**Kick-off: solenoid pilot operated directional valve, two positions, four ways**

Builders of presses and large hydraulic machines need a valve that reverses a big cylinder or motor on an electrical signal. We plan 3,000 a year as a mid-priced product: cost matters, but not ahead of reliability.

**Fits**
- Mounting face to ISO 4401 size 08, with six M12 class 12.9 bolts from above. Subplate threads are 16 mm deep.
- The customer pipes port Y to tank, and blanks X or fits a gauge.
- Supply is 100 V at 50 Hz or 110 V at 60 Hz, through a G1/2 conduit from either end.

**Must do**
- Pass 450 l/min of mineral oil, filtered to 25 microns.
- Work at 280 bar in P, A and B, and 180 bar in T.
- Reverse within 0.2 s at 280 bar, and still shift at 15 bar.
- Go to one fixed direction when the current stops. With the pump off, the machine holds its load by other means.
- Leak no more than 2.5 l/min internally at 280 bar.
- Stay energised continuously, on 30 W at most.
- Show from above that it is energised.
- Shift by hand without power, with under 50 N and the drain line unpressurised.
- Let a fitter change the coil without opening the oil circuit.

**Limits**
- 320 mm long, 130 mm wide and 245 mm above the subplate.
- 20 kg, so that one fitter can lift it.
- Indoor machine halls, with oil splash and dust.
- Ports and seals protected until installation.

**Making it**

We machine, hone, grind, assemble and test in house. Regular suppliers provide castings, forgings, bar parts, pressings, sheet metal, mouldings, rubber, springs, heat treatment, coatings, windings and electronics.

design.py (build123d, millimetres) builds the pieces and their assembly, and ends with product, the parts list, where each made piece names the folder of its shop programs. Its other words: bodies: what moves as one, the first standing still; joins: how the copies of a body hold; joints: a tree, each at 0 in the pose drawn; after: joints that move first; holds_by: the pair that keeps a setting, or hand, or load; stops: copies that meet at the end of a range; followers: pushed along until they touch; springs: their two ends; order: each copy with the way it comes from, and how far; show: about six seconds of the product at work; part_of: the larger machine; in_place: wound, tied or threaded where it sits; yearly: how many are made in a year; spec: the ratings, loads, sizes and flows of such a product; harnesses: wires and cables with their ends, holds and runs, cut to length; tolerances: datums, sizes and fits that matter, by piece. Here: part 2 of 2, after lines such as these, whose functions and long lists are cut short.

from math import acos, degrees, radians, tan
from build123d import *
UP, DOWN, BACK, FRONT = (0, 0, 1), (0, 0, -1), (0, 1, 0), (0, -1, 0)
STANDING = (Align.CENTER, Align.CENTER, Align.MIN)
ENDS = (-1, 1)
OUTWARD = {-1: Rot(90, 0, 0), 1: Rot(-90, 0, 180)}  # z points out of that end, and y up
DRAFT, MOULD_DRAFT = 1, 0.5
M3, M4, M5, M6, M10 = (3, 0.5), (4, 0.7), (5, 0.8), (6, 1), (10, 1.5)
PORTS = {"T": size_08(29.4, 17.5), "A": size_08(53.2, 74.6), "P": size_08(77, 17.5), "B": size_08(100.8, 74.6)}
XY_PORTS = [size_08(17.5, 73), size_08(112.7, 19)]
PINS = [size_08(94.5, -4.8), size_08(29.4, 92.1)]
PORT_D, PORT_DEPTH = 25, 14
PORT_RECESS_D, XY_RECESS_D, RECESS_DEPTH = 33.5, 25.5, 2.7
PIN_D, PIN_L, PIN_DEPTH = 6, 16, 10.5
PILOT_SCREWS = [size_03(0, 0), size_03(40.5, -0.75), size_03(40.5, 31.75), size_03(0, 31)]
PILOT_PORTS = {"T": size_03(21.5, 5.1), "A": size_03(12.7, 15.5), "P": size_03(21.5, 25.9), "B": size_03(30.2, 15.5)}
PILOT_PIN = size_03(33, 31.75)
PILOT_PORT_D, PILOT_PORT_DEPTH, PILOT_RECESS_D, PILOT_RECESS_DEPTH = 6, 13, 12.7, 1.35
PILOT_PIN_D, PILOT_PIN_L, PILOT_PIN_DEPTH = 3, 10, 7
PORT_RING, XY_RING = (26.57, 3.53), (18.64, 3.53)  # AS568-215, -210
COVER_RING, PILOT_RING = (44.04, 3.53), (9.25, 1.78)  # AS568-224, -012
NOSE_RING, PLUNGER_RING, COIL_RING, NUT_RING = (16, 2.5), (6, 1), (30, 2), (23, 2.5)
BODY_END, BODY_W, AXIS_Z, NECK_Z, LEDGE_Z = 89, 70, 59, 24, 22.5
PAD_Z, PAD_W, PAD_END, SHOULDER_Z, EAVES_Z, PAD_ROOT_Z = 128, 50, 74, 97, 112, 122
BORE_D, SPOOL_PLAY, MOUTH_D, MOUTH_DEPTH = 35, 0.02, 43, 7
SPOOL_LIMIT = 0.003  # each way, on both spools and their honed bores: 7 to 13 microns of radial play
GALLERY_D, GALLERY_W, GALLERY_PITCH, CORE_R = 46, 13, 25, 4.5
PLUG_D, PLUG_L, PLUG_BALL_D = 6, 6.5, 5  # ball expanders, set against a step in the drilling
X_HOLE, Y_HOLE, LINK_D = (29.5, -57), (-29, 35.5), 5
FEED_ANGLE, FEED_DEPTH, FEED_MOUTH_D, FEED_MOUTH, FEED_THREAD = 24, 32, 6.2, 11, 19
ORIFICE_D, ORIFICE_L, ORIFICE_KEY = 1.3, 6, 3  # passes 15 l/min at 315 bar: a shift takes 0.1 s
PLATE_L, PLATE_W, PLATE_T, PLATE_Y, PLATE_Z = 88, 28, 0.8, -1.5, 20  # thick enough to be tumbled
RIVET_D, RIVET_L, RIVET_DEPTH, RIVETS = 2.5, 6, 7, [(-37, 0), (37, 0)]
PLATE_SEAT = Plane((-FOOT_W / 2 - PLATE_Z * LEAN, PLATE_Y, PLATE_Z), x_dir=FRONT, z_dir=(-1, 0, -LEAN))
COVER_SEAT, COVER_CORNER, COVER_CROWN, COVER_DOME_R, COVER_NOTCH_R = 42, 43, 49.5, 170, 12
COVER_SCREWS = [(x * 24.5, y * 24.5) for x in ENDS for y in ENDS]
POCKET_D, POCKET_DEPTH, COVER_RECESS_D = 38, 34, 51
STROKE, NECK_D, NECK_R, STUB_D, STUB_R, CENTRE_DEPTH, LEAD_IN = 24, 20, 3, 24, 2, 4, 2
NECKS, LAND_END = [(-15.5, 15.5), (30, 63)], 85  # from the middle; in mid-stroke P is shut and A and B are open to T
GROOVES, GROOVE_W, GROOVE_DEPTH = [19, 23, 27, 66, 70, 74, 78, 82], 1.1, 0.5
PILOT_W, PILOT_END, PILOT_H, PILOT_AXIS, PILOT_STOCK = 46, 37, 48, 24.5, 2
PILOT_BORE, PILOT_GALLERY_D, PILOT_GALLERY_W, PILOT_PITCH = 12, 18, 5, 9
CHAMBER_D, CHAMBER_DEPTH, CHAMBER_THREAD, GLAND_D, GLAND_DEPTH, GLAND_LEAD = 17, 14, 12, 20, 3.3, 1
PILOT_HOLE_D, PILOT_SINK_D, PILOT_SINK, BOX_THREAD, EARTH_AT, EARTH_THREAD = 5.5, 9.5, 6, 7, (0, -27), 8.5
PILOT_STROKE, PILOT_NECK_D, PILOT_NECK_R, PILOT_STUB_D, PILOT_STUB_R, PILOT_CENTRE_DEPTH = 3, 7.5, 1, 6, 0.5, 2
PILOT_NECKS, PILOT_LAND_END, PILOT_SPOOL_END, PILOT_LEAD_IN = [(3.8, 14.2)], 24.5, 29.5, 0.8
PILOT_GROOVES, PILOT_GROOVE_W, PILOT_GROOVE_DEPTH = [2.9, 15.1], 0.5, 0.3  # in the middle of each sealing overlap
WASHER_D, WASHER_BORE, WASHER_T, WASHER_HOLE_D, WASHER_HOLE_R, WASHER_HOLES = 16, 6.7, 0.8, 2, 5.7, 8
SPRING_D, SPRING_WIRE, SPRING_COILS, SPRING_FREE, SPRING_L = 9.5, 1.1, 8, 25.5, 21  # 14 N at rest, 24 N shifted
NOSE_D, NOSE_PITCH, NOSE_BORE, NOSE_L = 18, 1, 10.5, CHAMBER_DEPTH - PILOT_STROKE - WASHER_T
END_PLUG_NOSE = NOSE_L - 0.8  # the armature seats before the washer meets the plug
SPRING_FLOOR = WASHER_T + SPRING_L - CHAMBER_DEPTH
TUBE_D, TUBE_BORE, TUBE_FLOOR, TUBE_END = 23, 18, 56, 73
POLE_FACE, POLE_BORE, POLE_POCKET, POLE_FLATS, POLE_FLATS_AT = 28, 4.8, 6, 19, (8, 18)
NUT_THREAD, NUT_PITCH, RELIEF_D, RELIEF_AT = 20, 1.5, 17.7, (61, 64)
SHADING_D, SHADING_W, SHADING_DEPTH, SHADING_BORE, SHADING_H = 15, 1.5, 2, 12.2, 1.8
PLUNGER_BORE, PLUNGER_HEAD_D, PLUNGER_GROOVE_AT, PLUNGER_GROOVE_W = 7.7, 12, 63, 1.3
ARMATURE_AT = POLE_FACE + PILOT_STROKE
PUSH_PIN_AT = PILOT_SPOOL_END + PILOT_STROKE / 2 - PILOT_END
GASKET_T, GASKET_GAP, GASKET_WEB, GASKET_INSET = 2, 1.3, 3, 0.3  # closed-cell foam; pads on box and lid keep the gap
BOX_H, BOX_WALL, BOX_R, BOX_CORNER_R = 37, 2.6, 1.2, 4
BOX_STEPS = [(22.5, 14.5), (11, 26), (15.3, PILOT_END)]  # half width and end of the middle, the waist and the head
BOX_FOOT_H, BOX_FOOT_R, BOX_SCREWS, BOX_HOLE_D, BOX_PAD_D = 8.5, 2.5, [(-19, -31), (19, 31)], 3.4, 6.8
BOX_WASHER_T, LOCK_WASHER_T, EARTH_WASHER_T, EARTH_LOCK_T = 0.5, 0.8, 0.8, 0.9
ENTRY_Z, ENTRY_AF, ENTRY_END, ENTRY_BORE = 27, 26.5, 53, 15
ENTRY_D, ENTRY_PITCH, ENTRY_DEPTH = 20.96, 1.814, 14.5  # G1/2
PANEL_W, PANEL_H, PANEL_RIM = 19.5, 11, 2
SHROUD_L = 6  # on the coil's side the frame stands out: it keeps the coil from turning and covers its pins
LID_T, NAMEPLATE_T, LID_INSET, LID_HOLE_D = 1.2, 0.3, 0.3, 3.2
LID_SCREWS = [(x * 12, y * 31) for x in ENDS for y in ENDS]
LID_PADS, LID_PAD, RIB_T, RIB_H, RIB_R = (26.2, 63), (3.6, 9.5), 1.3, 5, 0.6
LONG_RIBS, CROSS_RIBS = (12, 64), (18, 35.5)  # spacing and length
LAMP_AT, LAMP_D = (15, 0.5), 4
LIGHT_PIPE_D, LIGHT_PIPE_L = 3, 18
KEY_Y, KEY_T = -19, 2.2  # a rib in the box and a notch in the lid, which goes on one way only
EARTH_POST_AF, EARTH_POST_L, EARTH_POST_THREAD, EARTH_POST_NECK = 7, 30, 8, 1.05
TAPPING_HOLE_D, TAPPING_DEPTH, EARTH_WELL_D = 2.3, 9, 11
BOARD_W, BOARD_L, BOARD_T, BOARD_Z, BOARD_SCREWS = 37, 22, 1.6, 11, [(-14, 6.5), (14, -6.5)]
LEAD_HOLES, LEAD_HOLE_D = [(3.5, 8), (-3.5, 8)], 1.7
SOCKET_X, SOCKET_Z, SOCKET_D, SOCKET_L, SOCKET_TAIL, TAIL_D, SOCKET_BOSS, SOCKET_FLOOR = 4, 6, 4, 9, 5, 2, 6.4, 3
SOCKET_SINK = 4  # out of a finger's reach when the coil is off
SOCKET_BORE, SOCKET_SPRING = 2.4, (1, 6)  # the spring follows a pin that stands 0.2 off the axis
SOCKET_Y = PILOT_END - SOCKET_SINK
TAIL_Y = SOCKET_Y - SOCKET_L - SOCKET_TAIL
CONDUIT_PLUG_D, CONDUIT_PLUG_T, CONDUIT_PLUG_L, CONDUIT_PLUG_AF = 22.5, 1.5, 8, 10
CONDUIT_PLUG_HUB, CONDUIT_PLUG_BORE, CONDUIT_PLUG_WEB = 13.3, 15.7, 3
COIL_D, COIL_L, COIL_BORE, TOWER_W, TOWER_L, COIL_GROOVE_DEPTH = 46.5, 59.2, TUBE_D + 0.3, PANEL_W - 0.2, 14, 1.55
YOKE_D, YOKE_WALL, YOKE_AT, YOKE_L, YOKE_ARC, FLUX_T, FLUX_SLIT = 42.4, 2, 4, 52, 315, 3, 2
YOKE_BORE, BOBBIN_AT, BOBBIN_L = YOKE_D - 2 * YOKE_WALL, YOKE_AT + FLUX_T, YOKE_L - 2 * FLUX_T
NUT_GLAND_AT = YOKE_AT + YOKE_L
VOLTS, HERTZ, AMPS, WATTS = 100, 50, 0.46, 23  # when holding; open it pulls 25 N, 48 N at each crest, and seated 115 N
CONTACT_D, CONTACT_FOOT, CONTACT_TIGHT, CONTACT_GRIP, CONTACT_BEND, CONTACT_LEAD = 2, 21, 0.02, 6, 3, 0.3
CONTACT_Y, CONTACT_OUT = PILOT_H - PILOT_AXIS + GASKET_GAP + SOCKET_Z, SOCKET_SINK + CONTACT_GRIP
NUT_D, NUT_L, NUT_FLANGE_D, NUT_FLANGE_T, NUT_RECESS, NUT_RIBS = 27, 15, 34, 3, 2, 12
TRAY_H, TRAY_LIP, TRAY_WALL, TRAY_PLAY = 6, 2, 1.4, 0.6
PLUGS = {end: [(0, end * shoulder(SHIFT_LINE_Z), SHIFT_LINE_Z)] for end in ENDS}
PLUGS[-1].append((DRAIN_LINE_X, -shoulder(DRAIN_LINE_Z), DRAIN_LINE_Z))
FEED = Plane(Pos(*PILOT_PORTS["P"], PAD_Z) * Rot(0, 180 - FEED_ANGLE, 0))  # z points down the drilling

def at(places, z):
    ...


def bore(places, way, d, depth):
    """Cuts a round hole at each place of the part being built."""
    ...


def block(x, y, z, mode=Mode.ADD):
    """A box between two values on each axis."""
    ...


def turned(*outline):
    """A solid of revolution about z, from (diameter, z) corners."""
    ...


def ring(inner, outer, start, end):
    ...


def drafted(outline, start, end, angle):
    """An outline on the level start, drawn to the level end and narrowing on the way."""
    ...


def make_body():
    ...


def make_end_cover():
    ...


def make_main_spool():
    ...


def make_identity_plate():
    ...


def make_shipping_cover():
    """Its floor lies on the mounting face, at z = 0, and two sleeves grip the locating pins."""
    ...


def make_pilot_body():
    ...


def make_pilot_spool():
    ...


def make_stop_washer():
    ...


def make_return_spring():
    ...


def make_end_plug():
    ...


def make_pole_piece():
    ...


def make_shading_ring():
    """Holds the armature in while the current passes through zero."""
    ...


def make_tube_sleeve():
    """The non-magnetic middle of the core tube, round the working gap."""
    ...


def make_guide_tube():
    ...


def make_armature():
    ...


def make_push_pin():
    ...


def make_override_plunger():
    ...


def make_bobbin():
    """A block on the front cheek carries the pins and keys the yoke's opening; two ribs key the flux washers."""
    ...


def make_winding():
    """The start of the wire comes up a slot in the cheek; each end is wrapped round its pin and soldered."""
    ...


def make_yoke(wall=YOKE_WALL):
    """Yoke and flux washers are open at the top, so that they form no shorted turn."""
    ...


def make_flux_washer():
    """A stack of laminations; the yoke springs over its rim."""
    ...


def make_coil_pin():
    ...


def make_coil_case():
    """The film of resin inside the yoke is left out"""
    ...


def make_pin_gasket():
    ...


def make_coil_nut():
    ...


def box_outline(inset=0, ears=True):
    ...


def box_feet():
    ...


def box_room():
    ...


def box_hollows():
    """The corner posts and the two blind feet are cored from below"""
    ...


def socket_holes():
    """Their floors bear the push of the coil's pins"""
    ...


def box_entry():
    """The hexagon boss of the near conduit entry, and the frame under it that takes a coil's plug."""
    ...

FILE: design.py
def make_terminal_box():
    entry, boss = box_entry(), SOCKET_SINK + SOCKET_L + SOCKET_FLOOR - BOX_WALL / 2
    with BuildPart() as box:
        add(drafted(box_outline(), 0, BOX_H, MOULD_DRAFT))
        for foot in box_feet().faces():
            add(drafted(foot, 0, BOX_FOOT_H, MOULD_DRAFT))
        with PolarLocations(0, 2):
            add(entry)
        add(box_room(), mode=Mode.SUBTRACT)
        with Locations(*BOARD_SCREWS):
            Cone(3.1, 2.9, BOARD_Z, align=STANDING)
        with Locations(*[(side * x, y, -GASKET_GAP) for x, y in BOX_SCREWS for side in ENDS]):
            Cylinder(BOX_PAD_D / 2, GASKET_GAP, align=STANDING)
        with BuildSketch(Plane.XY.offset(BOX_WALL)):
            with Locations(*[(side * SOCKET_X, PILOT_END - (BOX_WALL + boss) / 2) for side in ENDS]):
                RectangleRounded(SOCKET_BOSS, boss, 0.5)
        extrude(amount=SOCKET_Z + SOCKET_BOSS / 2 - BOX_WALL, taper=MOULD_DRAFT)
        with BuildSketch(Pos(BOX_STEPS[1][0] - 1, KEY_Y, BOX_WALL)):
            Rectangle(BOX_STEPS[1][0] - LONG_RIBS[0] / 2, KEY_T, align=(Align.MAX, Align.CENTER))
        extrude(amount=BOX_H - BOX_WALL - 1, taper=MOULD_DRAFT)
        with BuildSketch(Plane.XZ.offset(1 - PILOT_END)):
            with GridLocations(PANEL_W + PANEL_RIM, 0, 2, 1):
                Rectangle(PANEL_RIM, PANEL_H + PANEL_RIM, align=(Align.CENTER, Align.MIN))
        extrude(amount=-SHROUD_L - 1, taper=MOULD_DRAFT)
        for end in ENDS:
            bore([(0, end * ENTRY_END, ENTRY_Z)], (0, -end, 0), ENTRY_D, ENTRY_DEPTH)
            bore([(0, end * ENTRY_END, ENTRY_Z)], (0, -end, 0), ENTRY_BORE, 2 * ENTRY_DEPTH)
        with Locations(*at(LID_SCREWS, BOX_H - TAPPING_DEPTH), *at(BOARD_SCREWS, BOARD_Z - TAPPING_DEPTH)):
            Cone(TAPPING_HOLE_D / 2, TAPPING_HOLE_D / 2 + 0.1, TAPPING_DEPTH, align=STANDING, mode=Mode.SUBTRACT)
        with Locations(*BOX_SCREWS):
            Cone(BOX_HOLE_D / 2, BOX_HOLE_D / 2 + 0.1, BOX_FOOT_H, align=STANDING, mode=Mode.SUBTRACT)
        bore(at(BOX_SCREWS, 0), DOWN, BOX_HOLE_D, GASKET_GAP)
        add([box_hollows(), socket_holes()], mode=Mode.SUBTRACT)
        bore(at([EARTH_AT], 0), UP, EARTH_WELL_D, BOX_WALL)
    return box.part


def make_box_gasket():
    with BuildPart() as gasket:
        with BuildSketch():
            add(box_outline())
            with Locations(EARTH_AT):
                Circle(EARTH_WELL_D / 2, mode=Mode.SUBTRACT)
        extrude(amount=GASKET_T)
    return gasket.part


def make_lid_gasket():
    with BuildPart() as gasket:
        with BuildSketch():
            add(box_outline(GASKET_INSET, ears=False))
            add(box_outline(GASKET_INSET + GASKET_WEB, ears=False), mode=Mode.SUBTRACT)
        extrude(amount=GASKET_T)
    return gasket.part


def make_lid():
    with BuildSketch() as ribs:
        for (spacing, length), turn in ((LONG_RIBS, 0), (CROSS_RIBS, 90)):
            with PolarLocations(spacing / 2, 2, turn):
                Rectangle(RIB_T, length)
        fillet([v for v in ribs.vertices() if abs(v.X) < LONG_RIBS[0] and abs(v.Y) < CROSS_RIBS[0]], RIB_R + 0.1)
    with BuildPart() as lid:
        extrude(box_outline(LID_INSET), LID_T, dir=UP)
        with Locations(LAMP_AT):  # the lamp's lens
            Cylinder(LAMP_D / 2, LID_T + NAMEPLATE_T, align=STANDING)
        with BuildSketch(Pos(LAMP_AT)):
            Circle(LIGHT_PIPE_D / 2)
        extrude(amount=-LIGHT_PIPE_L, taper=MOULD_DRAFT)
        add(drafted(ribs.sketch, 0, -RIB_H, MOULD_DRAFT))
        underside = lid.faces().filter_by(Plane.XY).filter_by_position(Axis.Z, -0.01, 0.01)
        rim = underside.sort_by(SortBy.AREA)[-1].outer_wire()
        fillet(underside.edges() - rim.edges(), RIB_R)
        with BuildSketch():
            with GridLocations(*LID_PADS, 2, 2):
                RectangleRounded(*LID_PAD, 1.4)
        extrude(amount=-GASKET_GAP)
        block((0, LONG_RIBS[0]), (KEY_Y - KEY_T, KEY_Y + KEY_T), (-RIB_H, -GASKET_GAP), Mode.SUBTRACT)
        bore(at(LID_SCREWS, LID_T), DOWN, LID_HOLE_D, LID_T + GASKET_GAP)
    return lid.part


def make_nameplate():
    with BuildPart() as plate:
        extrude(box_outline(LID_INSET + 0.3), NAMEPLATE_T, dir=UP)
        bore(at([LAMP_AT], 0), UP, LAMP_D + 0.5, NAMEPLATE_T)
        bore(at(LID_SCREWS, 0), UP, LID_HOLE_D, NAMEPLATE_T)
    return plate.part


def make_conduit_plug():
    tip, web, hub, skirt = -CONDUIT_PLUG_L, -CONDUIT_PLUG_WEB, CONDUIT_PLUG_HUB, CONDUIT_PLUG_BORE
    with BuildPart() as plug:
        add(turned((0, tip), (hub, tip), (hub + 0.1, web), (skirt - 0.1, web), (skirt, tip), (ENTRY_D, tip), (ENTRY_D, 0),
                   (CONDUIT_PLUG_D, 0), (CONDUIT_PLUG_D, CONDUIT_PLUG_T), (0, CONDUIT_PLUG_T)))
        fillet(plug.edges().group_by(Axis.Z)[-1], 0.8)
        with BuildSketch(Plane.XY.offset(CONDUIT_PLUG_T)):
            RegularPolygon(CONDUIT_PLUG_AF / 2, 6, major_radius=False, rotation=30)
        extrude(amount=tip, taper=MOULD_DRAFT, mode=Mode.SUBTRACT)
    return plug.part


def make_lamp_board():
    with BuildPart() as board:
        Box(BOARD_W, BOARD_L, BOARD_T, align=STANDING)
        bore(at(BOARD_SCREWS, 0), UP, LID_HOLE_D, BOARD_T)
        bore(at(LEAD_HOLES, 0), UP, LEAD_HOLE_D, BOARD_T)
    return board.part


# Bought parts

def make_o_ring(inner, cord):
    with BuildPart() as seal:
        Torus((inner + cord) / 2, cord / 2)
    return seal.part


def make_cap_screw(d, length, head, key):
    with BuildPart() as screw:
        add(turned((0, -length), (d - 1.2, -length), (d, 0.6 - length), (d, 0), (head, 0), (head, 0.9 * d),
                   (head - 0.2 * d, d), (0, d)))
        with BuildSketch(Plane.XY.offset(d)):
            RegularPolygon(key / 2, 6, major_radius=False)
        extrude(amount=-0.55 * d, mode=Mode.SUBTRACT)
    return screw.part


def make_expander():
    with BuildPart() as plug:
        add(turned((0, -PLUG_L), (PLUG_D, -PLUG_L), (PLUG_D, 0), (0, 0)))
        bore([(0, 0, 0)], DOWN, PLUG_BALL_D + 0.2, PLUG_BALL_D / 2)
        with Locations((0, 0, -PLUG_L / 2)):
            Sphere(PLUG_BALL_D / 2)
    return plug.part


def make_orifice_plug():
    """Its taper thread, which seals and locks, is drawn straight"""
    with BuildPart() as plug:
        add(ring(ORIFICE_D, M6[0], 0, ORIFICE_L))
        with BuildSketch():
            RegularPolygon(ORIFICE_KEY / 2, 6, major_radius=False)
        extrude(amount=ORIFICE_L / 2, mode=Mode.SUBTRACT)
    return plug.part


def make_earth_post():
    (d, pitch), hanging = M4, (Align.CENTER, Align.CENTER, Align.MAX)
    with BuildPart() as post:
        Cylinder(0.59 * EARTH_POST_AF, EARTH_POST_L, align=STANDING)
        chamfer(post.edges().filter_by(GeomType.CIRCLE), 0.08 * EARTH_POST_AF)
        with BuildSketch():
            RegularPolygon(EARTH_POST_AF / 2, 6, major_radius=False, rotation=30)
        extrude(amount=EARTH_POST_L, mode=Mode.INTERSECT)
        bore([(0, 0, EARTH_POST_L)], DOWN, d, EARTH_POST_THREAD)
        Cylinder(d / 2 - 0.65 * pitch, EARTH_POST_NECK, align=hanging)
        with Locations((0, 0, -EARTH_POST_NECK)):
            Cylinder(d / 2, EARTH_POST_THREAD - EARTH_POST_NECK, align=hanging)
        chamfer(post.edges().group_by(Axis.Z)[0], 0.6 * pitch)
    return post.part


def make_pan_screw(d, length, head, height):
    with BuildPart() as screw:
        add(turned((0, -length), (d - 0.8, -length), (d, 0.6 - length), (d, 0), (head, 0), (head, height), (0, height)))
        fillet(screw.edges().group_by(Axis.Z)[-1], height / 2)
        with Locations((0, 0, height)):
            for turn in (45, 135):
                Box(head / 2, d / 4, height, rotation=(0, 0, turn), mode=Mode.SUBTRACT)
    return screw.part


def make_spring_pin(d, length):
    with BuildPart() as pin:
        add(turned((0.6 * d, 0), (0.8 * d, 0), (d, d / 5), (d, length - d / 5), (0.8 * d, length), (0.6 * d, length)))
        block((0, d), (-d / 16, d / 16), (0, length), Mode.SUBTRACT)
    return pin.part


def make_drive_rivet():
    with BuildPart() as rivet:
        add(turned((0, -RIVET_L), (RIVET_D - 0.6, -RIVET_L), (RIVET_D, 0.75 - RIVET_L), (RIVET_D, 0),
                   (4.4, 0), (4.4, 1.5), (0, 1.5)))
        fillet(rivet.edges().group_by(Axis.Z)[-1], 1.4)
    return rivet.part


def make_contact_socket():
    """Only the waist of its louvre spring touches the pin. The spring is drawn solid and the barbs are left out"""
    floor, tail, (start, end) = CONTACT_GRIP + 1, SOCKET_L + SOCKET_TAIL, SOCKET_SPRING
    return turned((SOCKET_BORE, 0), (SOCKET_D, 0), (SOCKET_D, SOCKET_L), (TAIL_D, SOCKET_L), (TAIL_D, tail), (0, tail), (0, floor),
                  (SOCKET_BORE, floor), (SOCKET_BORE, end), (CONTACT_D - CONTACT_TIGHT, (start + end) / 2), (SOCKET_BORE, start))


# Places in the product
BODY = Pos(0, 0, TRAY_H)
PILOT = BODY * Pos(0, 0, PAD_Z)
PILOT_TOP = PILOT * Pos(0, 0, PILOT_H)
BOX = PILOT_TOP * Pos(0, 0, GASKET_GAP)
LID = BOX * Pos(0, 0, BOX_H + GASKET_GAP)
COVERS = [BODY * Pos(0, end * BODY_END, AXIS_Z) * OUTWARD[end] for end in ENDS]
SPRING_END, SOLENOID = [PILOT * Pos(0, end * PILOT_END, PILOT_AXIS) * OUTWARD[end] for end in ENDS]
COIL = SOLENOID * Pos(0, 0, BOBBIN_AT)
EARTH = PILOT_TOP * Pos(*EARTH_AT, EARTH_LOCK_T + EARTH_POST_L)
PLATE = BODY * PLATE_SEAT.location


def point(place, x=0, y=0, z=0):
    return list((place * Pos(x, y, z)).position)


def copies(name, count):
    return [f"{name}-{n + 1}" for n in range(count)]


if __name__ == "__main__":
    cover, cover_screw, pilot_screw = make_end_cover(), make_cap_screw(10, 60, 16, 8), make_cap_screw(5, 50, 8.5, 4)
    port_ring, xy_ring, cover_ring = make_o_ring(*PORT_RING), make_o_ring(*XY_RING), make_o_ring(*COVER_RING)
    pilot_ring, nose_ring, expander = make_o_ring(*PILOT_RING), make_o_ring(*NOSE_RING), make_expander()
    locating_pin, rivet, stop_washer = make_spring_pin(PIN_D, PIN_L), make_drive_rivet(), make_stop_washer()
    flux_washer, coil_pin, socket = make_flux_washer(), make_coil_pin(), make_contact_socket()
    box_screw, tapping_screw = make_pan_screw(3, 16, 5.6, 2.4), make_pan_screw(2.9, 9.5, 5.5, 2.4)
    box_washer, lock_washer = ring(3.2, 7, 0, BOX_WASHER_T), ring(3.1, 6.2, 0, LOCK_WASHER_T)
    earth_lock = ring(4.1, 7.6, 0, EARTH_LOCK_T)
    assembly = Compound(children=[
        BODY * make_body(),  # Body-1
        BODY * Pos(0, STROKE / 2, AXIS_Z) * OUTWARD[1] * make_main_spool(),  # Main spool-1
        *[place * cover for place in COVERS],  # End cover
        *[place * Pos(0, 0, RECESS_DEPTH / 2) * cover_ring for place in COVERS],  # Cover ring
        *[place * Pos(p) * cover_screw for place in COVERS for p in at(COVER_SCREWS, COVER_SEAT)],  # Cover screw
        *[BODY * Pos(p) * OUTWARD[end] * expander for end in ENDS for p in PLUGS[end]],  # Drilling plug
        BODY * FEED.location * Pos(0, 0, FEED_MOUTH) * make_orifice_plug(),  # Orifice plug-1
        *[BODY * Pos(p) * port_ring for p in at(PORTS.values(), RECESS_DEPTH / 2)],  # Port ring
        *[BODY * Pos(p) * xy_ring for p in at(XY_PORTS, RECESS_DEPTH / 2)],  # XY ring
        *[BODY * Pos(p) * locating_pin for p in at(PINS, PIN_DEPTH - PIN_L)],  # Locating pin
        PLATE * make_identity_plate(),  # Identity plate-1
        *[PLATE * Pos(p) * rivet for p in at(RIVETS, PLATE_T)],  # Drive rivet
        BODY * make_shipping_cover(),  # Shipping cover-1
        PILOT * make_pilot_body(),  # Pilot body-1
        *[PILOT * Pos(p) * pilot_ring for p in at(PILOT_PORTS.values(), PILOT_RECESS_DEPTH / 2)],  # Pilot ring
        PILOT * Pos(*PILOT_PIN, PILOT_PIN_DEPTH - PILOT_PIN_L) * make_spring_pin(PILOT_PIN_D, PILOT_PIN_L),  # Pilot pin-1
        *[PILOT_TOP * Pos(p) * pilot_screw for p in at(PILOT_SCREWS, -PILOT_SINK)],  # Pilot screw
        PILOT * Pos(0, PILOT_STROKE / 2, PILOT_AXIS) * OUTWARD[1] * make_pilot_spool(),  # Pilot spool-1
        SPRING_END * Pos(0, 0, -CHAMBER_DEPTH) * stop_washer,  # Stop washer-1
        SOLENOID * Pos(0, 0, -NOSE_L - WASHER_T) * stop_washer,  # Stop washer-2
        SPRING_END * Pos(0, 0, SPRING_FLOOR - SPRING_L) * make_return_spring(),  # Return spring-1
        SPRING_END * make_end_plug(),  # End plug-1
        *[place * Pos(0, 0, -GLAND_DEPTH / 2) * nose_ring for place in (SPRING_END, SOLENOID)],  # Nose ring
        SOLENOID * make_pole_piece(),  # Pole piece-1
        SOLENOID * Pos(0, 0, POLE_FACE - SHADING_DEPTH) * make_shading_ring(),  # Shading ring-1
        SOLENOID * make_tube_sleeve(),  # Tube sleeve-1
        SOLENOID * make_guide_tube(),  # Guide tube-1
        SOLENOID * Pos(0, 0, ARMATURE_AT) * make_armature(),  # Armature-1
        SOLENOID * Pos(0, 0, PUSH_PIN_AT) * make_push_pin(),  # Push pin-1
        SOLENOID * make_override_plunger(),  # Override plunger-1
        SOLENOID * Pos(0, 0, PLUNGER_GROOVE_AT + PLUNGER_GROOVE_W / 2) * make_o_ring(*PLUNGER_RING),  # Plunger ring-1
        COIL * make_bobbin(),  # Bobbin-1
        COIL * make_winding(),  # Winding-1
        SOLENOID * Pos(0, 0, YOKE_AT) * make_yoke(),  # Yoke-1
        *[COIL * Pos(0, 0, z) * flux_washer for z in (-FLUX_T, BOBBIN_L)],  # Flux washer
        *[SOLENOID * Pos(-side * SOCKET_X, 0, 0) * coil_pin for side in ENDS],  # Coil pin
        SOLENOID * make_coil_case(),  # Coil case-1
        SOLENOID * Pos(0, 0, COIL_GROOVE_DEPTH / 2) * make_o_ring(*COIL_RING),  # Coil ring-1
        SOLENOID * Pos(0, CONTACT_Y, 0) * make_pin_gasket(),  # Pin gasket-1
        SOLENOID * Pos(0, 0, (NUT_GLAND_AT + COIL_L) / 2) * make_o_ring(*NUT_RING),  # Nut ring-1
        SOLENOID * Pos(0, 0, COIL_L) * make_coil_nut(),  # Coil nut-1
        PILOT_TOP * make_box_gasket(),  # Box gasket-1
        BOX * make_terminal_box(),  # Terminal box-1
        *[BOX * Pos(p) * box_washer for p in at(BOX_SCREWS, BOX_FOOT_H)],  # Box washer
        *[BOX * Pos(p) * lock_washer for p in at(BOX_SCREWS, BOX_FOOT_H + BOX_WASHER_T)],  # Lock washer
        *[BOX * Pos(p) * box_screw for p in at(BOX_SCREWS, BOX_FOOT_H + BOX_WASHER_T + LOCK_WASHER_T)],  # Box screw
        EARTH * Pos(0, 0, -EARTH_POST_L) * make_earth_post(),  # Earth post-1
        EARTH * ring(4.3, 9, 0, EARTH_WASHER_T),  # Earth washer-1
        *[place * earth_lock for place in (PILOT_TOP * Pos(EARTH_AT), EARTH * Pos(0, 0, EARTH_WASHER_T))],  # Earth lock washer
        EARTH * Pos(0, 0, EARTH_WASHER_T + EARTH_LOCK_T) * make_pan_screw(4, 8, 8, 3.1),  # Earth screw-1
        *[BOX * Pos(side * SOCKET_X, SOCKET_Y, SOCKET_Z) * OUTWARD[-1] * socket for side in ENDS],  # Contact socket
        BOX * Pos(0, 0, BOARD_Z) * make_lamp_board(),  # Lamp board-1
        *[BOX * Pos(p) * tapping_screw for p in at(BOARD_SCREWS, BOARD_Z + BOARD_T)],  # Board screw
        BOX * Pos(0, 0, BOX_H) * make_lid_gasket(),  # Lid gasket-1
        LID * make_lid(),  # Lid-1
        LID * Pos(0, 0, LID_T) * make_nameplate(),  # Nameplate-1
        *[LID * Pos(p) * tapping_screw for p in at(LID_SCREWS, LID_T + NAMEPLATE_T)],  # Lid screw
        BOX * Pos(0, -ENTRY_END, ENTRY_Z) * OUTWARD[-1] * make_conduit_plug(),  # Conduit plug-1
    ])

IRON, SPOOL_STEEL, MAGNET_STEEL = "cast iron GJL-300", "alloy steel 42CrMo4", "stainless steel 430"
GREY = "#4d525a paint"
MADE = {
    "Body": (IRON, GREY), "End cover": (IRON, GREY), "Main spool": (SPOOL_STEEL, "ground steel"),
    "Identity plate": ("aluminium 5052-H32", "#4f5cb0 paint"), "Shipping cover": ("LDPE", "#c3c8d0 plastic"),
    "Pilot body": (IRON, "#5b6373 paint"), "Pilot spool": (SPOOL_STEEL, "ground steel"),
    "Stop washer": ("spring steel", "steel"), "Return spring": ("spring steel", "steel"),
    "End plug": ("free-cutting steel 11SMnPb30", "blackened steel"), "Pole piece": (MAGNET_STEEL, "stainless steel"),
    "Tube sleeve": ("stainless steel 304", "stainless steel"), "Guide tube": (MAGNET_STEEL, "stainless steel"),
    "Armature": (MAGNET_STEEL, "nickel"), "Push pin": ("stainless steel 304", "stainless steel"),
    "Override plunger": ("brass C360", "brass"), "Bobbin": ("PPS-GF40", "black plastic"),
    "Winding": ("copper winding", "copper"), "Yoke": ("steel DC01", "steel"), "Flux washer": ("electrical steel M400-50A", "steel"),
    "Coil pin": ("brass C260", "tin"), "Coil case": ("cast epoxy", "black plastic"), "Coil nut": ("PA6-GF30", "black plastic"),
    "Terminal box": ("PBT-GF30 V0", "black plastic"), "Box gasket": ("foam", "black rubber"),
    "Lid gasket": ("foam", "black rubber"), "Lid": ("PC V0", "clear"),
    "Nameplate": ("aluminium 5052-H32", "#8f9bcb paint"), "Conduit plug": ("PP", "#d5d8e2 plastic"),
    "Lamp board": ("FR4", "green"), "Shading ring": ("copper ETP", "copper"), "Pin gasket": ("foam", "black rubber"),
}
RINGS = {"Port ring": PORT_RING, "XY ring": XY_RING, "Cover ring": COVER_RING, "Pilot ring": PILOT_RING,
         "Nose ring": NOSE_RING, "Plunger ring": PLUNGER_RING, "Coil ring": COIL_RING, "Nut ring": NUT_RING}
HOT_RINGS = ("Plunger ring", "Coil ring", "Nut ring")


def thread(male, d, pitch, start, end):
    return {"male": male, "d": d, "pitch": pitch, "from": list(start), "to": list(end)}


THREADS = {
    "End plug": [thread(True, NOSE_D, NOSE_PITCH, (0, 0, -END_PLUG_NOSE), (0, 0, -GLAND_DEPTH))],
    "Pole piece": [thread(True, NOSE_D, NOSE_PITCH, (0, 0, -NOSE_L), (0, 0, -GLAND_DEPTH))],
    "Pilot body": [thread(False, NOSE_D, NOSE_PITCH, (0, end * PILOT_END, PILOT_AXIS),
                          (0, end * (PILOT_END - CHAMBER_THREAD), PILOT_AXIS)) for end in ENDS],
    "Guide tube": [thread(True, NUT_THREAD, NUT_PITCH, (0, 0, TUBE_END), (0, 0, RELIEF_AT[1]))],
    "Coil nut": [thread(False, NUT_THREAD, NUT_PITCH, (0, 0, NUT_RECESS), (0, 0, NUT_L))],
    "Terminal box": [thread(False, ENTRY_D, ENTRY_PITCH, (0, end * ENTRY_END, ENTRY_Z),
                            (0, end * (ENTRY_END - ENTRY_DEPTH), ENTRY_Z)) for end in ENDS],
    "Conduit plug": [thread(True, ENTRY_D, ENTRY_PITCH, (0, 0, 0), (0, 0, -CONDUIT_PLUG_L))],
}


def put(names, way=None, travel=30):
    return {"put": [names] if isinstance(names, str) else names, **({"from": list(way), "travel": travel} if way else {})}


RATED_BAR, TANK_BAR = 315, 206
MOUTHS = {**{name: point(BODY, *port, PORT_DEPTH / 2) for name, port in PORTS.items()},
          **{name: point(place, y=(STUB_D + POCKET_D) / 4, z=POCKET_DEPTH / 2) for name, place in zip(("near", "far"), COVERS)},
          "Y": point(BODY, *Y_HOLE, 2 * RECESS_DEPTH)}


def flow(start, end, joint, open_at, shut_at):
    return {"of": "mineral oil", "bar": RATED_BAR, "in": MOUTHS[start], "out": MOUTHS[end],
            "open": {joint: open_at}, "shut": {joint: shut_at}}


def close_fit(d, places):
    return {"features": [{"at": place, "d": d, "size": [-SPOOL_LIMIT, SPOOL_LIMIT]} for place in places]}


def bore_lands(pitch, height):
    """A point on the axis in each land of a bore, between and beyond its five galleries."""
    return [(0, (n + 0.5) * pitch, height) for n in range(-3, 3)]


def spool_lands(necks, grooves, groove_w):
    """A point on the axis in each ground strip that lies outside a neck or a groove."""
    edges = [stop for _, stop in necks] + [z + groove_w / 2 for z in grooves]
    return [(0, 0, end * (z + 0.2)) for end in ENDS for z in edges]


product = {
    "name": "Solenoid pilot operated directional valve",
    "yearly": 3000,
    "part_of": "hydraulic manifold",
    "pieces": {
        **{name: {"folder": name.lower().replace(" ", "_"), "material": material, "finish": finish,
                  **({"threads": THREADS[name]} if name in THREADS else {})} for name, (material, finish) in MADE.items()},
        **{name: {"bought": f"ORING {inner}x{cord}", "material": "rubber FKM" if name in HOT_RINGS else "rubber NBR"}
           for name, (inner, cord) in RINGS.items()},
        "Cover screw": {"bought": "ISO4762 M10x60", "finish": GREY},  # class 12.9 at 60 N m, painted with the valve
        "Pilot screw": {"bought": "ISO4762 M5x50", "finish": "blackened steel"},  # class 12.9 at 8 N m
        "Box screw": {"bought": "ISO7045 M3x16"}, "Box washer": {"bought": "ISO7089 M3"},
        "Earth screw": {"bought": "ISO7045 M4x8"}, "Earth washer": {"bought": "ISO7089 M4"},
        "Lid screw": {"bought": "TAPPING 2.9x9.5"}, "Board screw": {"bought": "TAPPING 2.9x9.5"},
        # The lock washers are split, and drawn as flat rings
        "Lock washer": {"bought": "spring lock washer M3, DIN 127 B, 3.1 x 6.2 x 0.8", "material": "zinc steel",
                        "finish": "zinc steel", "grams": 0.1},
        "Earth lock washer": {"bought": "spring lock washer M4, DIN 127 B, 4.1 x 7.6 x 0.9", "material": "zinc steel",
                              "finish": "zinc steel", "grams": 0.2},
        "Drilling plug": {"bought": "ball expander sealing plug 6 x 6.5, steel, 350 bar", "material": "mild steel",
                          "finish": "blackened steel", "grams": 1.2},
        "Orifice plug": {"bought": f"hex socket orifice plug M6 x 1 taper, steel, orifice {ORIFICE_D}", "material": "mild steel",
                         "finish": "blackened steel", "grams": 1, "threads": [thread(True, *M6, (0, 0, 0), (0, 0, ORIFICE_L))]},
        "Earth post": {"bought": "male-female hexagon standoff M4 x 30 + 8, 7 across flats, brass", "material": "brass",
                       "finish": "brass", "grams": 10.82,
                       "threads": [thread(True, *M4, (0, 0, -EARTH_POST_NECK), (0, 0, -EARTH_POST_THREAD)),
                                   thread(False, *M4, (0, 0, EARTH_POST_L), (0, 0, EARTH_POST_L - EARTH_POST_THREAD))]},
        "Locating pin": {"bought": "slotted spring pin ISO 8752 6 x 16", "material": "spring steel",
                         "finish": "blackened steel", "grams": 2},
        "Pilot pin": {"bought": "slotted spring pin ISO 8752 3 x 10", "material": "spring steel",
                      "finish": "blackened steel", "grams": 0.3},
        "Drive rivet": {"bought": "grooved pin 2.5 x 6, round head, steel, ISO 8746", "material": "mild steel",
                        "finish": "zinc steel", "grams": 0.3},
        "Contact socket": {"bought": "barbed press-in socket contact for 2 mm pins, sprung, solder tail, 5 A",
                           "material": "brass", "finish": "brass", "grams": 0.8},
    },
    # The stop washers ride loose on the pilot spool's stubs
    "bodies": {"frame": ["Body-1"], "main spool": ["Main spool-1"], "pilot spool": ["Pilot spool-1", *copies("Stop washer", 2)],
               "armature": ["Armature-1", "Push pin-1"], "plunger": ["Override plunger-1", "Plunger ring-1"]},
    "joins": [
        *[[name, "Body-1", "press"] for name in copies("Locating pin", 2) + copies("Drive rivet", 2)],
        *[[name, "Body-1", "press"] for name in copies("Drilling plug", 3)],  # spread in the hole by their balls
        *[[name, "Shipping cover-1", "press"] for name in copies("Locating pin", 2)],
        *[[name, "Terminal box-1", "press"] for name in copies("Contact socket", 2)],
        ["Pilot pin-1", "Pilot body-1", "press"],
        ["Push pin-1", "Armature-1", "press"], ["Shading ring-1", "Pole piece-1", "press"],  # both knurled
        ["Tube sleeve-1", "Guide tube-1", "weld"], ["Tube sleeve-1", "Pole piece-1", "weld"],  # electron beam, dressed flush
        ["Winding-1", "Bobbin-1", "glue"],  # wound on tight, then bonded by the case's epoxy
        *[[name, "Bobbin-1", "press"] for name in copies("Coil pin", 2)],
        *[[name, "Winding-1", "solder"] for name in copies("Coil pin", 2)],
        *[[name, "Yoke-1", "press"] for name in copies("Flux washer", 2)],
        ["Lid gasket-1", "Lid-1", "glue"], ["Nameplate-1", "Lid-1", "glue"],  # both self-adhesive
        *[["Coil case-1", name, "overmould"]
          for name in ["Bobbin-1", "Winding-1", "Yoke-1", *copies("Flux washer", 2), *copies("Coil pin", 2)]],
    ],
    "joints": [
        {"name": "solenoid", "type": "slide", "on": "frame", "moves": "armature", "at": point(SOLENOID, z=ARMATURE_AT),
         "axis": FRONT, "range": [0, PILOT_STROKE]},
        {"name": "pilot spool", "type": "slide", "on": "frame", "moves": "pilot spool", "at": point(PILOT, z=PILOT_AXIS),
         "axis": FRONT, "range": [0, PILOT_STROKE]},
        {"name": "override", "type": "slide", "on": "frame", "moves": "plunger", "at": point(SOLENOID, z=TUBE_FLOOR),
         "axis": FRONT, "range": [0, PILOT_STROKE]},
        {"name": "main spool", "type": "slide", "on": "frame", "moves": "main spool", "at": point(BODY, z=AXIS_Z),
         "axis": FRONT, "range": [0, STROKE], "holds_by": "load"},  # pilot oil moves and holds it
    ],
    # The magnet also pulls the armature away from the plunger, which then stays out
    "followers": [{"joint": "solenoid", "between": ["Armature-1", "Override plunger-1"], "toward": -1},
                  {"joint": "pilot spool", "between": ["Pilot spool-1", "Push pin-1"], "toward": -1}],
    "stops": [
        {"joint": "main spool", "at": 0, "between": ["Main spool-1", "End cover-2"]},
        {"joint": "main spool", "at": STROKE, "between": ["Main spool-1", "End cover-1"]},
        {"joint": "pilot spool", "at": 0, "between": ["Stop washer-2", "Pole piece-1"]},
        {"joint": "solenoid", "at": PILOT_STROKE, "between": ["Armature-1", "Pole piece-1"]},  # the nickel keeps a gap
        {"joint": "override", "at": 0, "between": ["Override plunger-1", "Guide tube-1"]},
    ],
    "springs": [{"copy": "Return spring-1", "from": ["frame", point(SPRING_END, z=SPRING_FLOOR)],
                 "to": ["pilot spool", point(SPRING_END, z=SPRING_FLOOR - SPRING_L)]}],

    "order": [
        put("Body-1"), put(copies("Drilling plug", 2), FRONT), put("Drilling plug-3", BACK),
        put("Orifice plug-1", -FEED.z_dir), put(copies("Locating pin", 2), DOWN),
        put("Identity plate-1", PLATE_SEAT.z_dir), put(copies("Drive rivet", 2), PLATE_SEAT.z_dir),
        put("Main spool-1", FRONT, 210),
        {"group": "near cover", "steps": [put("End cover-1"), put("Cover ring-1", BACK)]},
        put("@near cover", FRONT, 50), put(copies("Cover screw", 8)[:4], FRONT, 70),
        {"group": "far cover", "steps": [put("End cover-2"), put("Cover ring-2", FRONT)]},
        put("@far cover", BACK, 50), put(copies("Cover screw", 8)[4:], BACK, 70),
        {"group": "plunger", "steps": [put("Override plunger-1"), put("Plunger ring-1", BACK)]},
        {"group": "armature", "steps": [put("Armature-1"), put("Push pin-1", FRONT)]},
        {"group": "pole", "steps": [put("Pole piece-1"), put("Shading ring-1", BACK)]},
        {"group": "core tube", "steps": [put("Guide tube-1"), put("Tube sleeve-1", FRONT), put("@plunger", FRONT, 60),
                                         put("@armature", FRONT, 50), put("@pole", FRONT, 50), put("Nose ring-2", FRONT)]},
        {"group": "end plug", "steps": [put("End plug-1"), put("Nose ring-1", BACK)]},
        {"group": "pilot", "steps": [put("Pilot body-1"), put("Pilot pin-1", DOWN), put("Pilot spool-1", FRONT, 80),
                                     put("Stop washer-2", BACK), put("@core tube", BACK), put("Stop washer-1", FRONT),
                                     put("Return spring-1", FRONT), put("@end plug", FRONT), put(copies("Pilot ring", 4), DOWN)]},
        put("@pilot", UP), put(copies("Pilot screw", 4), UP, 60),
        {"group": "box", "steps": [put("Terminal box-1"), put(copies("Contact socket", 2), BACK),
                                   put("Lamp board-1", UP, 40), put(copies("Board screw", 2), UP, 45)]},
        put("Box gasket-1", UP), put("@box", UP), put(copies("Box washer", 2), UP, 40), put(copies("Lock washer", 2), UP, 40),
        put(copies("Box screw", 2), UP, 50), put("Earth lock washer-1", UP, 50), put("Earth post-1", UP, 50),
        put("Earth washer-1", UP), put("Earth lock washer-2", UP), put("Earth screw-1", UP),
        {"group": "coil", "steps": [put("Bobbin-1"), put(copies("Coil pin", 2), UP), {"put": ["Winding-1"], "in_place": "wound"},
                                    put("Flux washer-1", FRONT), put("Flux washer-2", BACK), put("Yoke-1", BACK, 60),
                                    {"put": ["Coil case-1"], "in_place": "poured"}, put(["Coil ring-1", "Pin gasket-1"], FRONT)]},
        put("@coil", BACK, 80), put("Nut ring-1", BACK), put("Coil nut-1", BACK),
        {"group": "lid", "steps": [put("Lid-1"), put("Lid gasket-1", DOWN), put("Nameplate-1", UP)]},
        put("@lid", UP), put(copies("Lid screw", 4), UP),
        put("Conduit plug-1", FRONT), put(copies("Port ring", 4) + copies("XY ring", 2), DOWN), put("Shipping cover-1", DOWN),
    ],
    # The installer brings supply and earth through a conduit or gland to J1 and, by a ring lug, to the earth post.
    # The leads go in with their sockets, and are soldered to the board before it is lowered into the box.
    "harnesses": [{
        "name": "Coil leads", "after": "Contact socket-2",
        "ends": {"board": {"board": "Lamp board-1", "ref": "J2", "out": DOWN},
                 **{name: {"on": socket, "by": "solder", "at": point(BOX, side * SOCKET_X, TAIL_Y, SOCKET_Z), "out": FRONT}
                    for name, socket, side in zip(("live", "neutral"), copies("Contact socket", 2), ENDS)}},
        "runs": [["board", 60, point(BOX, side * 12, 0, SOCKET_Z), name] for name, side in zip(("live", "neutral"), ENDS)],
        "wires": [["FUSED", "board.2", "live.1", "AWG22 black", AMPS], ["N", "board.1", "neutral.1", "AWG22 white", AMPS]],
    }],
    "show": [{"light": True, "seconds": 0.5}, {"move": {"override": PILOT_STROKE}, "seconds": 0.8},
             {"move": {"main spool": STROKE}, "seconds": 1.7}, {"light": False, "seconds": 0.5},
             {"move": {"override": 0}, "seconds": 0.8}, {"move": {"main spool": 0}, "seconds": 1.7}],
    "tolerances": {
        "Body": close_fit(BORE_D, bore_lands(GALLERY_PITCH, AXIS_Z)),
        "Main spool": close_fit(BORE_D - SPOOL_PLAY, spool_lands(NECKS, GROOVES, GROOVE_W)),
        "Pilot body": close_fit(PILOT_BORE, bore_lands(PILOT_PITCH, PILOT_AXIS)),
        "Pilot spool": close_fit(PILOT_BORE - SPOOL_PLAY, [(0, 0, 0), *spool_lands(PILOT_NECKS, PILOT_GROOVES, PILOT_GROOVE_W)]),
    },
    "spec": {
        "volts": VOLTS, "watts": WATTS, "grams": 16700,
        "mates": [["Body-1", "NG25 valve"], ["Body-1", "NG6 subplate"], ["Pilot body-1", "NG6 valve"],
                  ["Terminal box-1", "G1/2 port", point(BOX, 0, ENTRY_END, ENTRY_Z), BACK]],
        "work": [{"drive": "override", "by": "hand", "out": "pilot spool", "travel": PILOT_STROKE}],  # pushed with a rod
        # P, A, B and the end chambers bear the rated pressure; the tank side and the core tube are rated lower
        "flows": [flow("P", "B", "main spool", 0, STROKE), flow("A", "T", "main spool", 0, STROKE),
                  flow("P", "A", "main spool", STROKE, 0), flow("B", "T", "main spool", STROKE, 0),
                  flow("P", "near", "override", 0, PILOT_STROKE), flow("far", "Y", "override", 0, PILOT_STROKE),
                  flow("P", "far", "override", PILOT_STROKE, 0), flow("near", "Y", "override", PILOT_STROKE, 0)],
        "loads": [*[{"in": name, "bar": RATED_BAR} for name in ["Body-1", "Pilot body-1", *copies("End cover", 2)]],
                  *[{"in": name, "bar": TANK_BAR} for name in ("Tube sleeve-1", "Guide tube-1")]],
    },
}
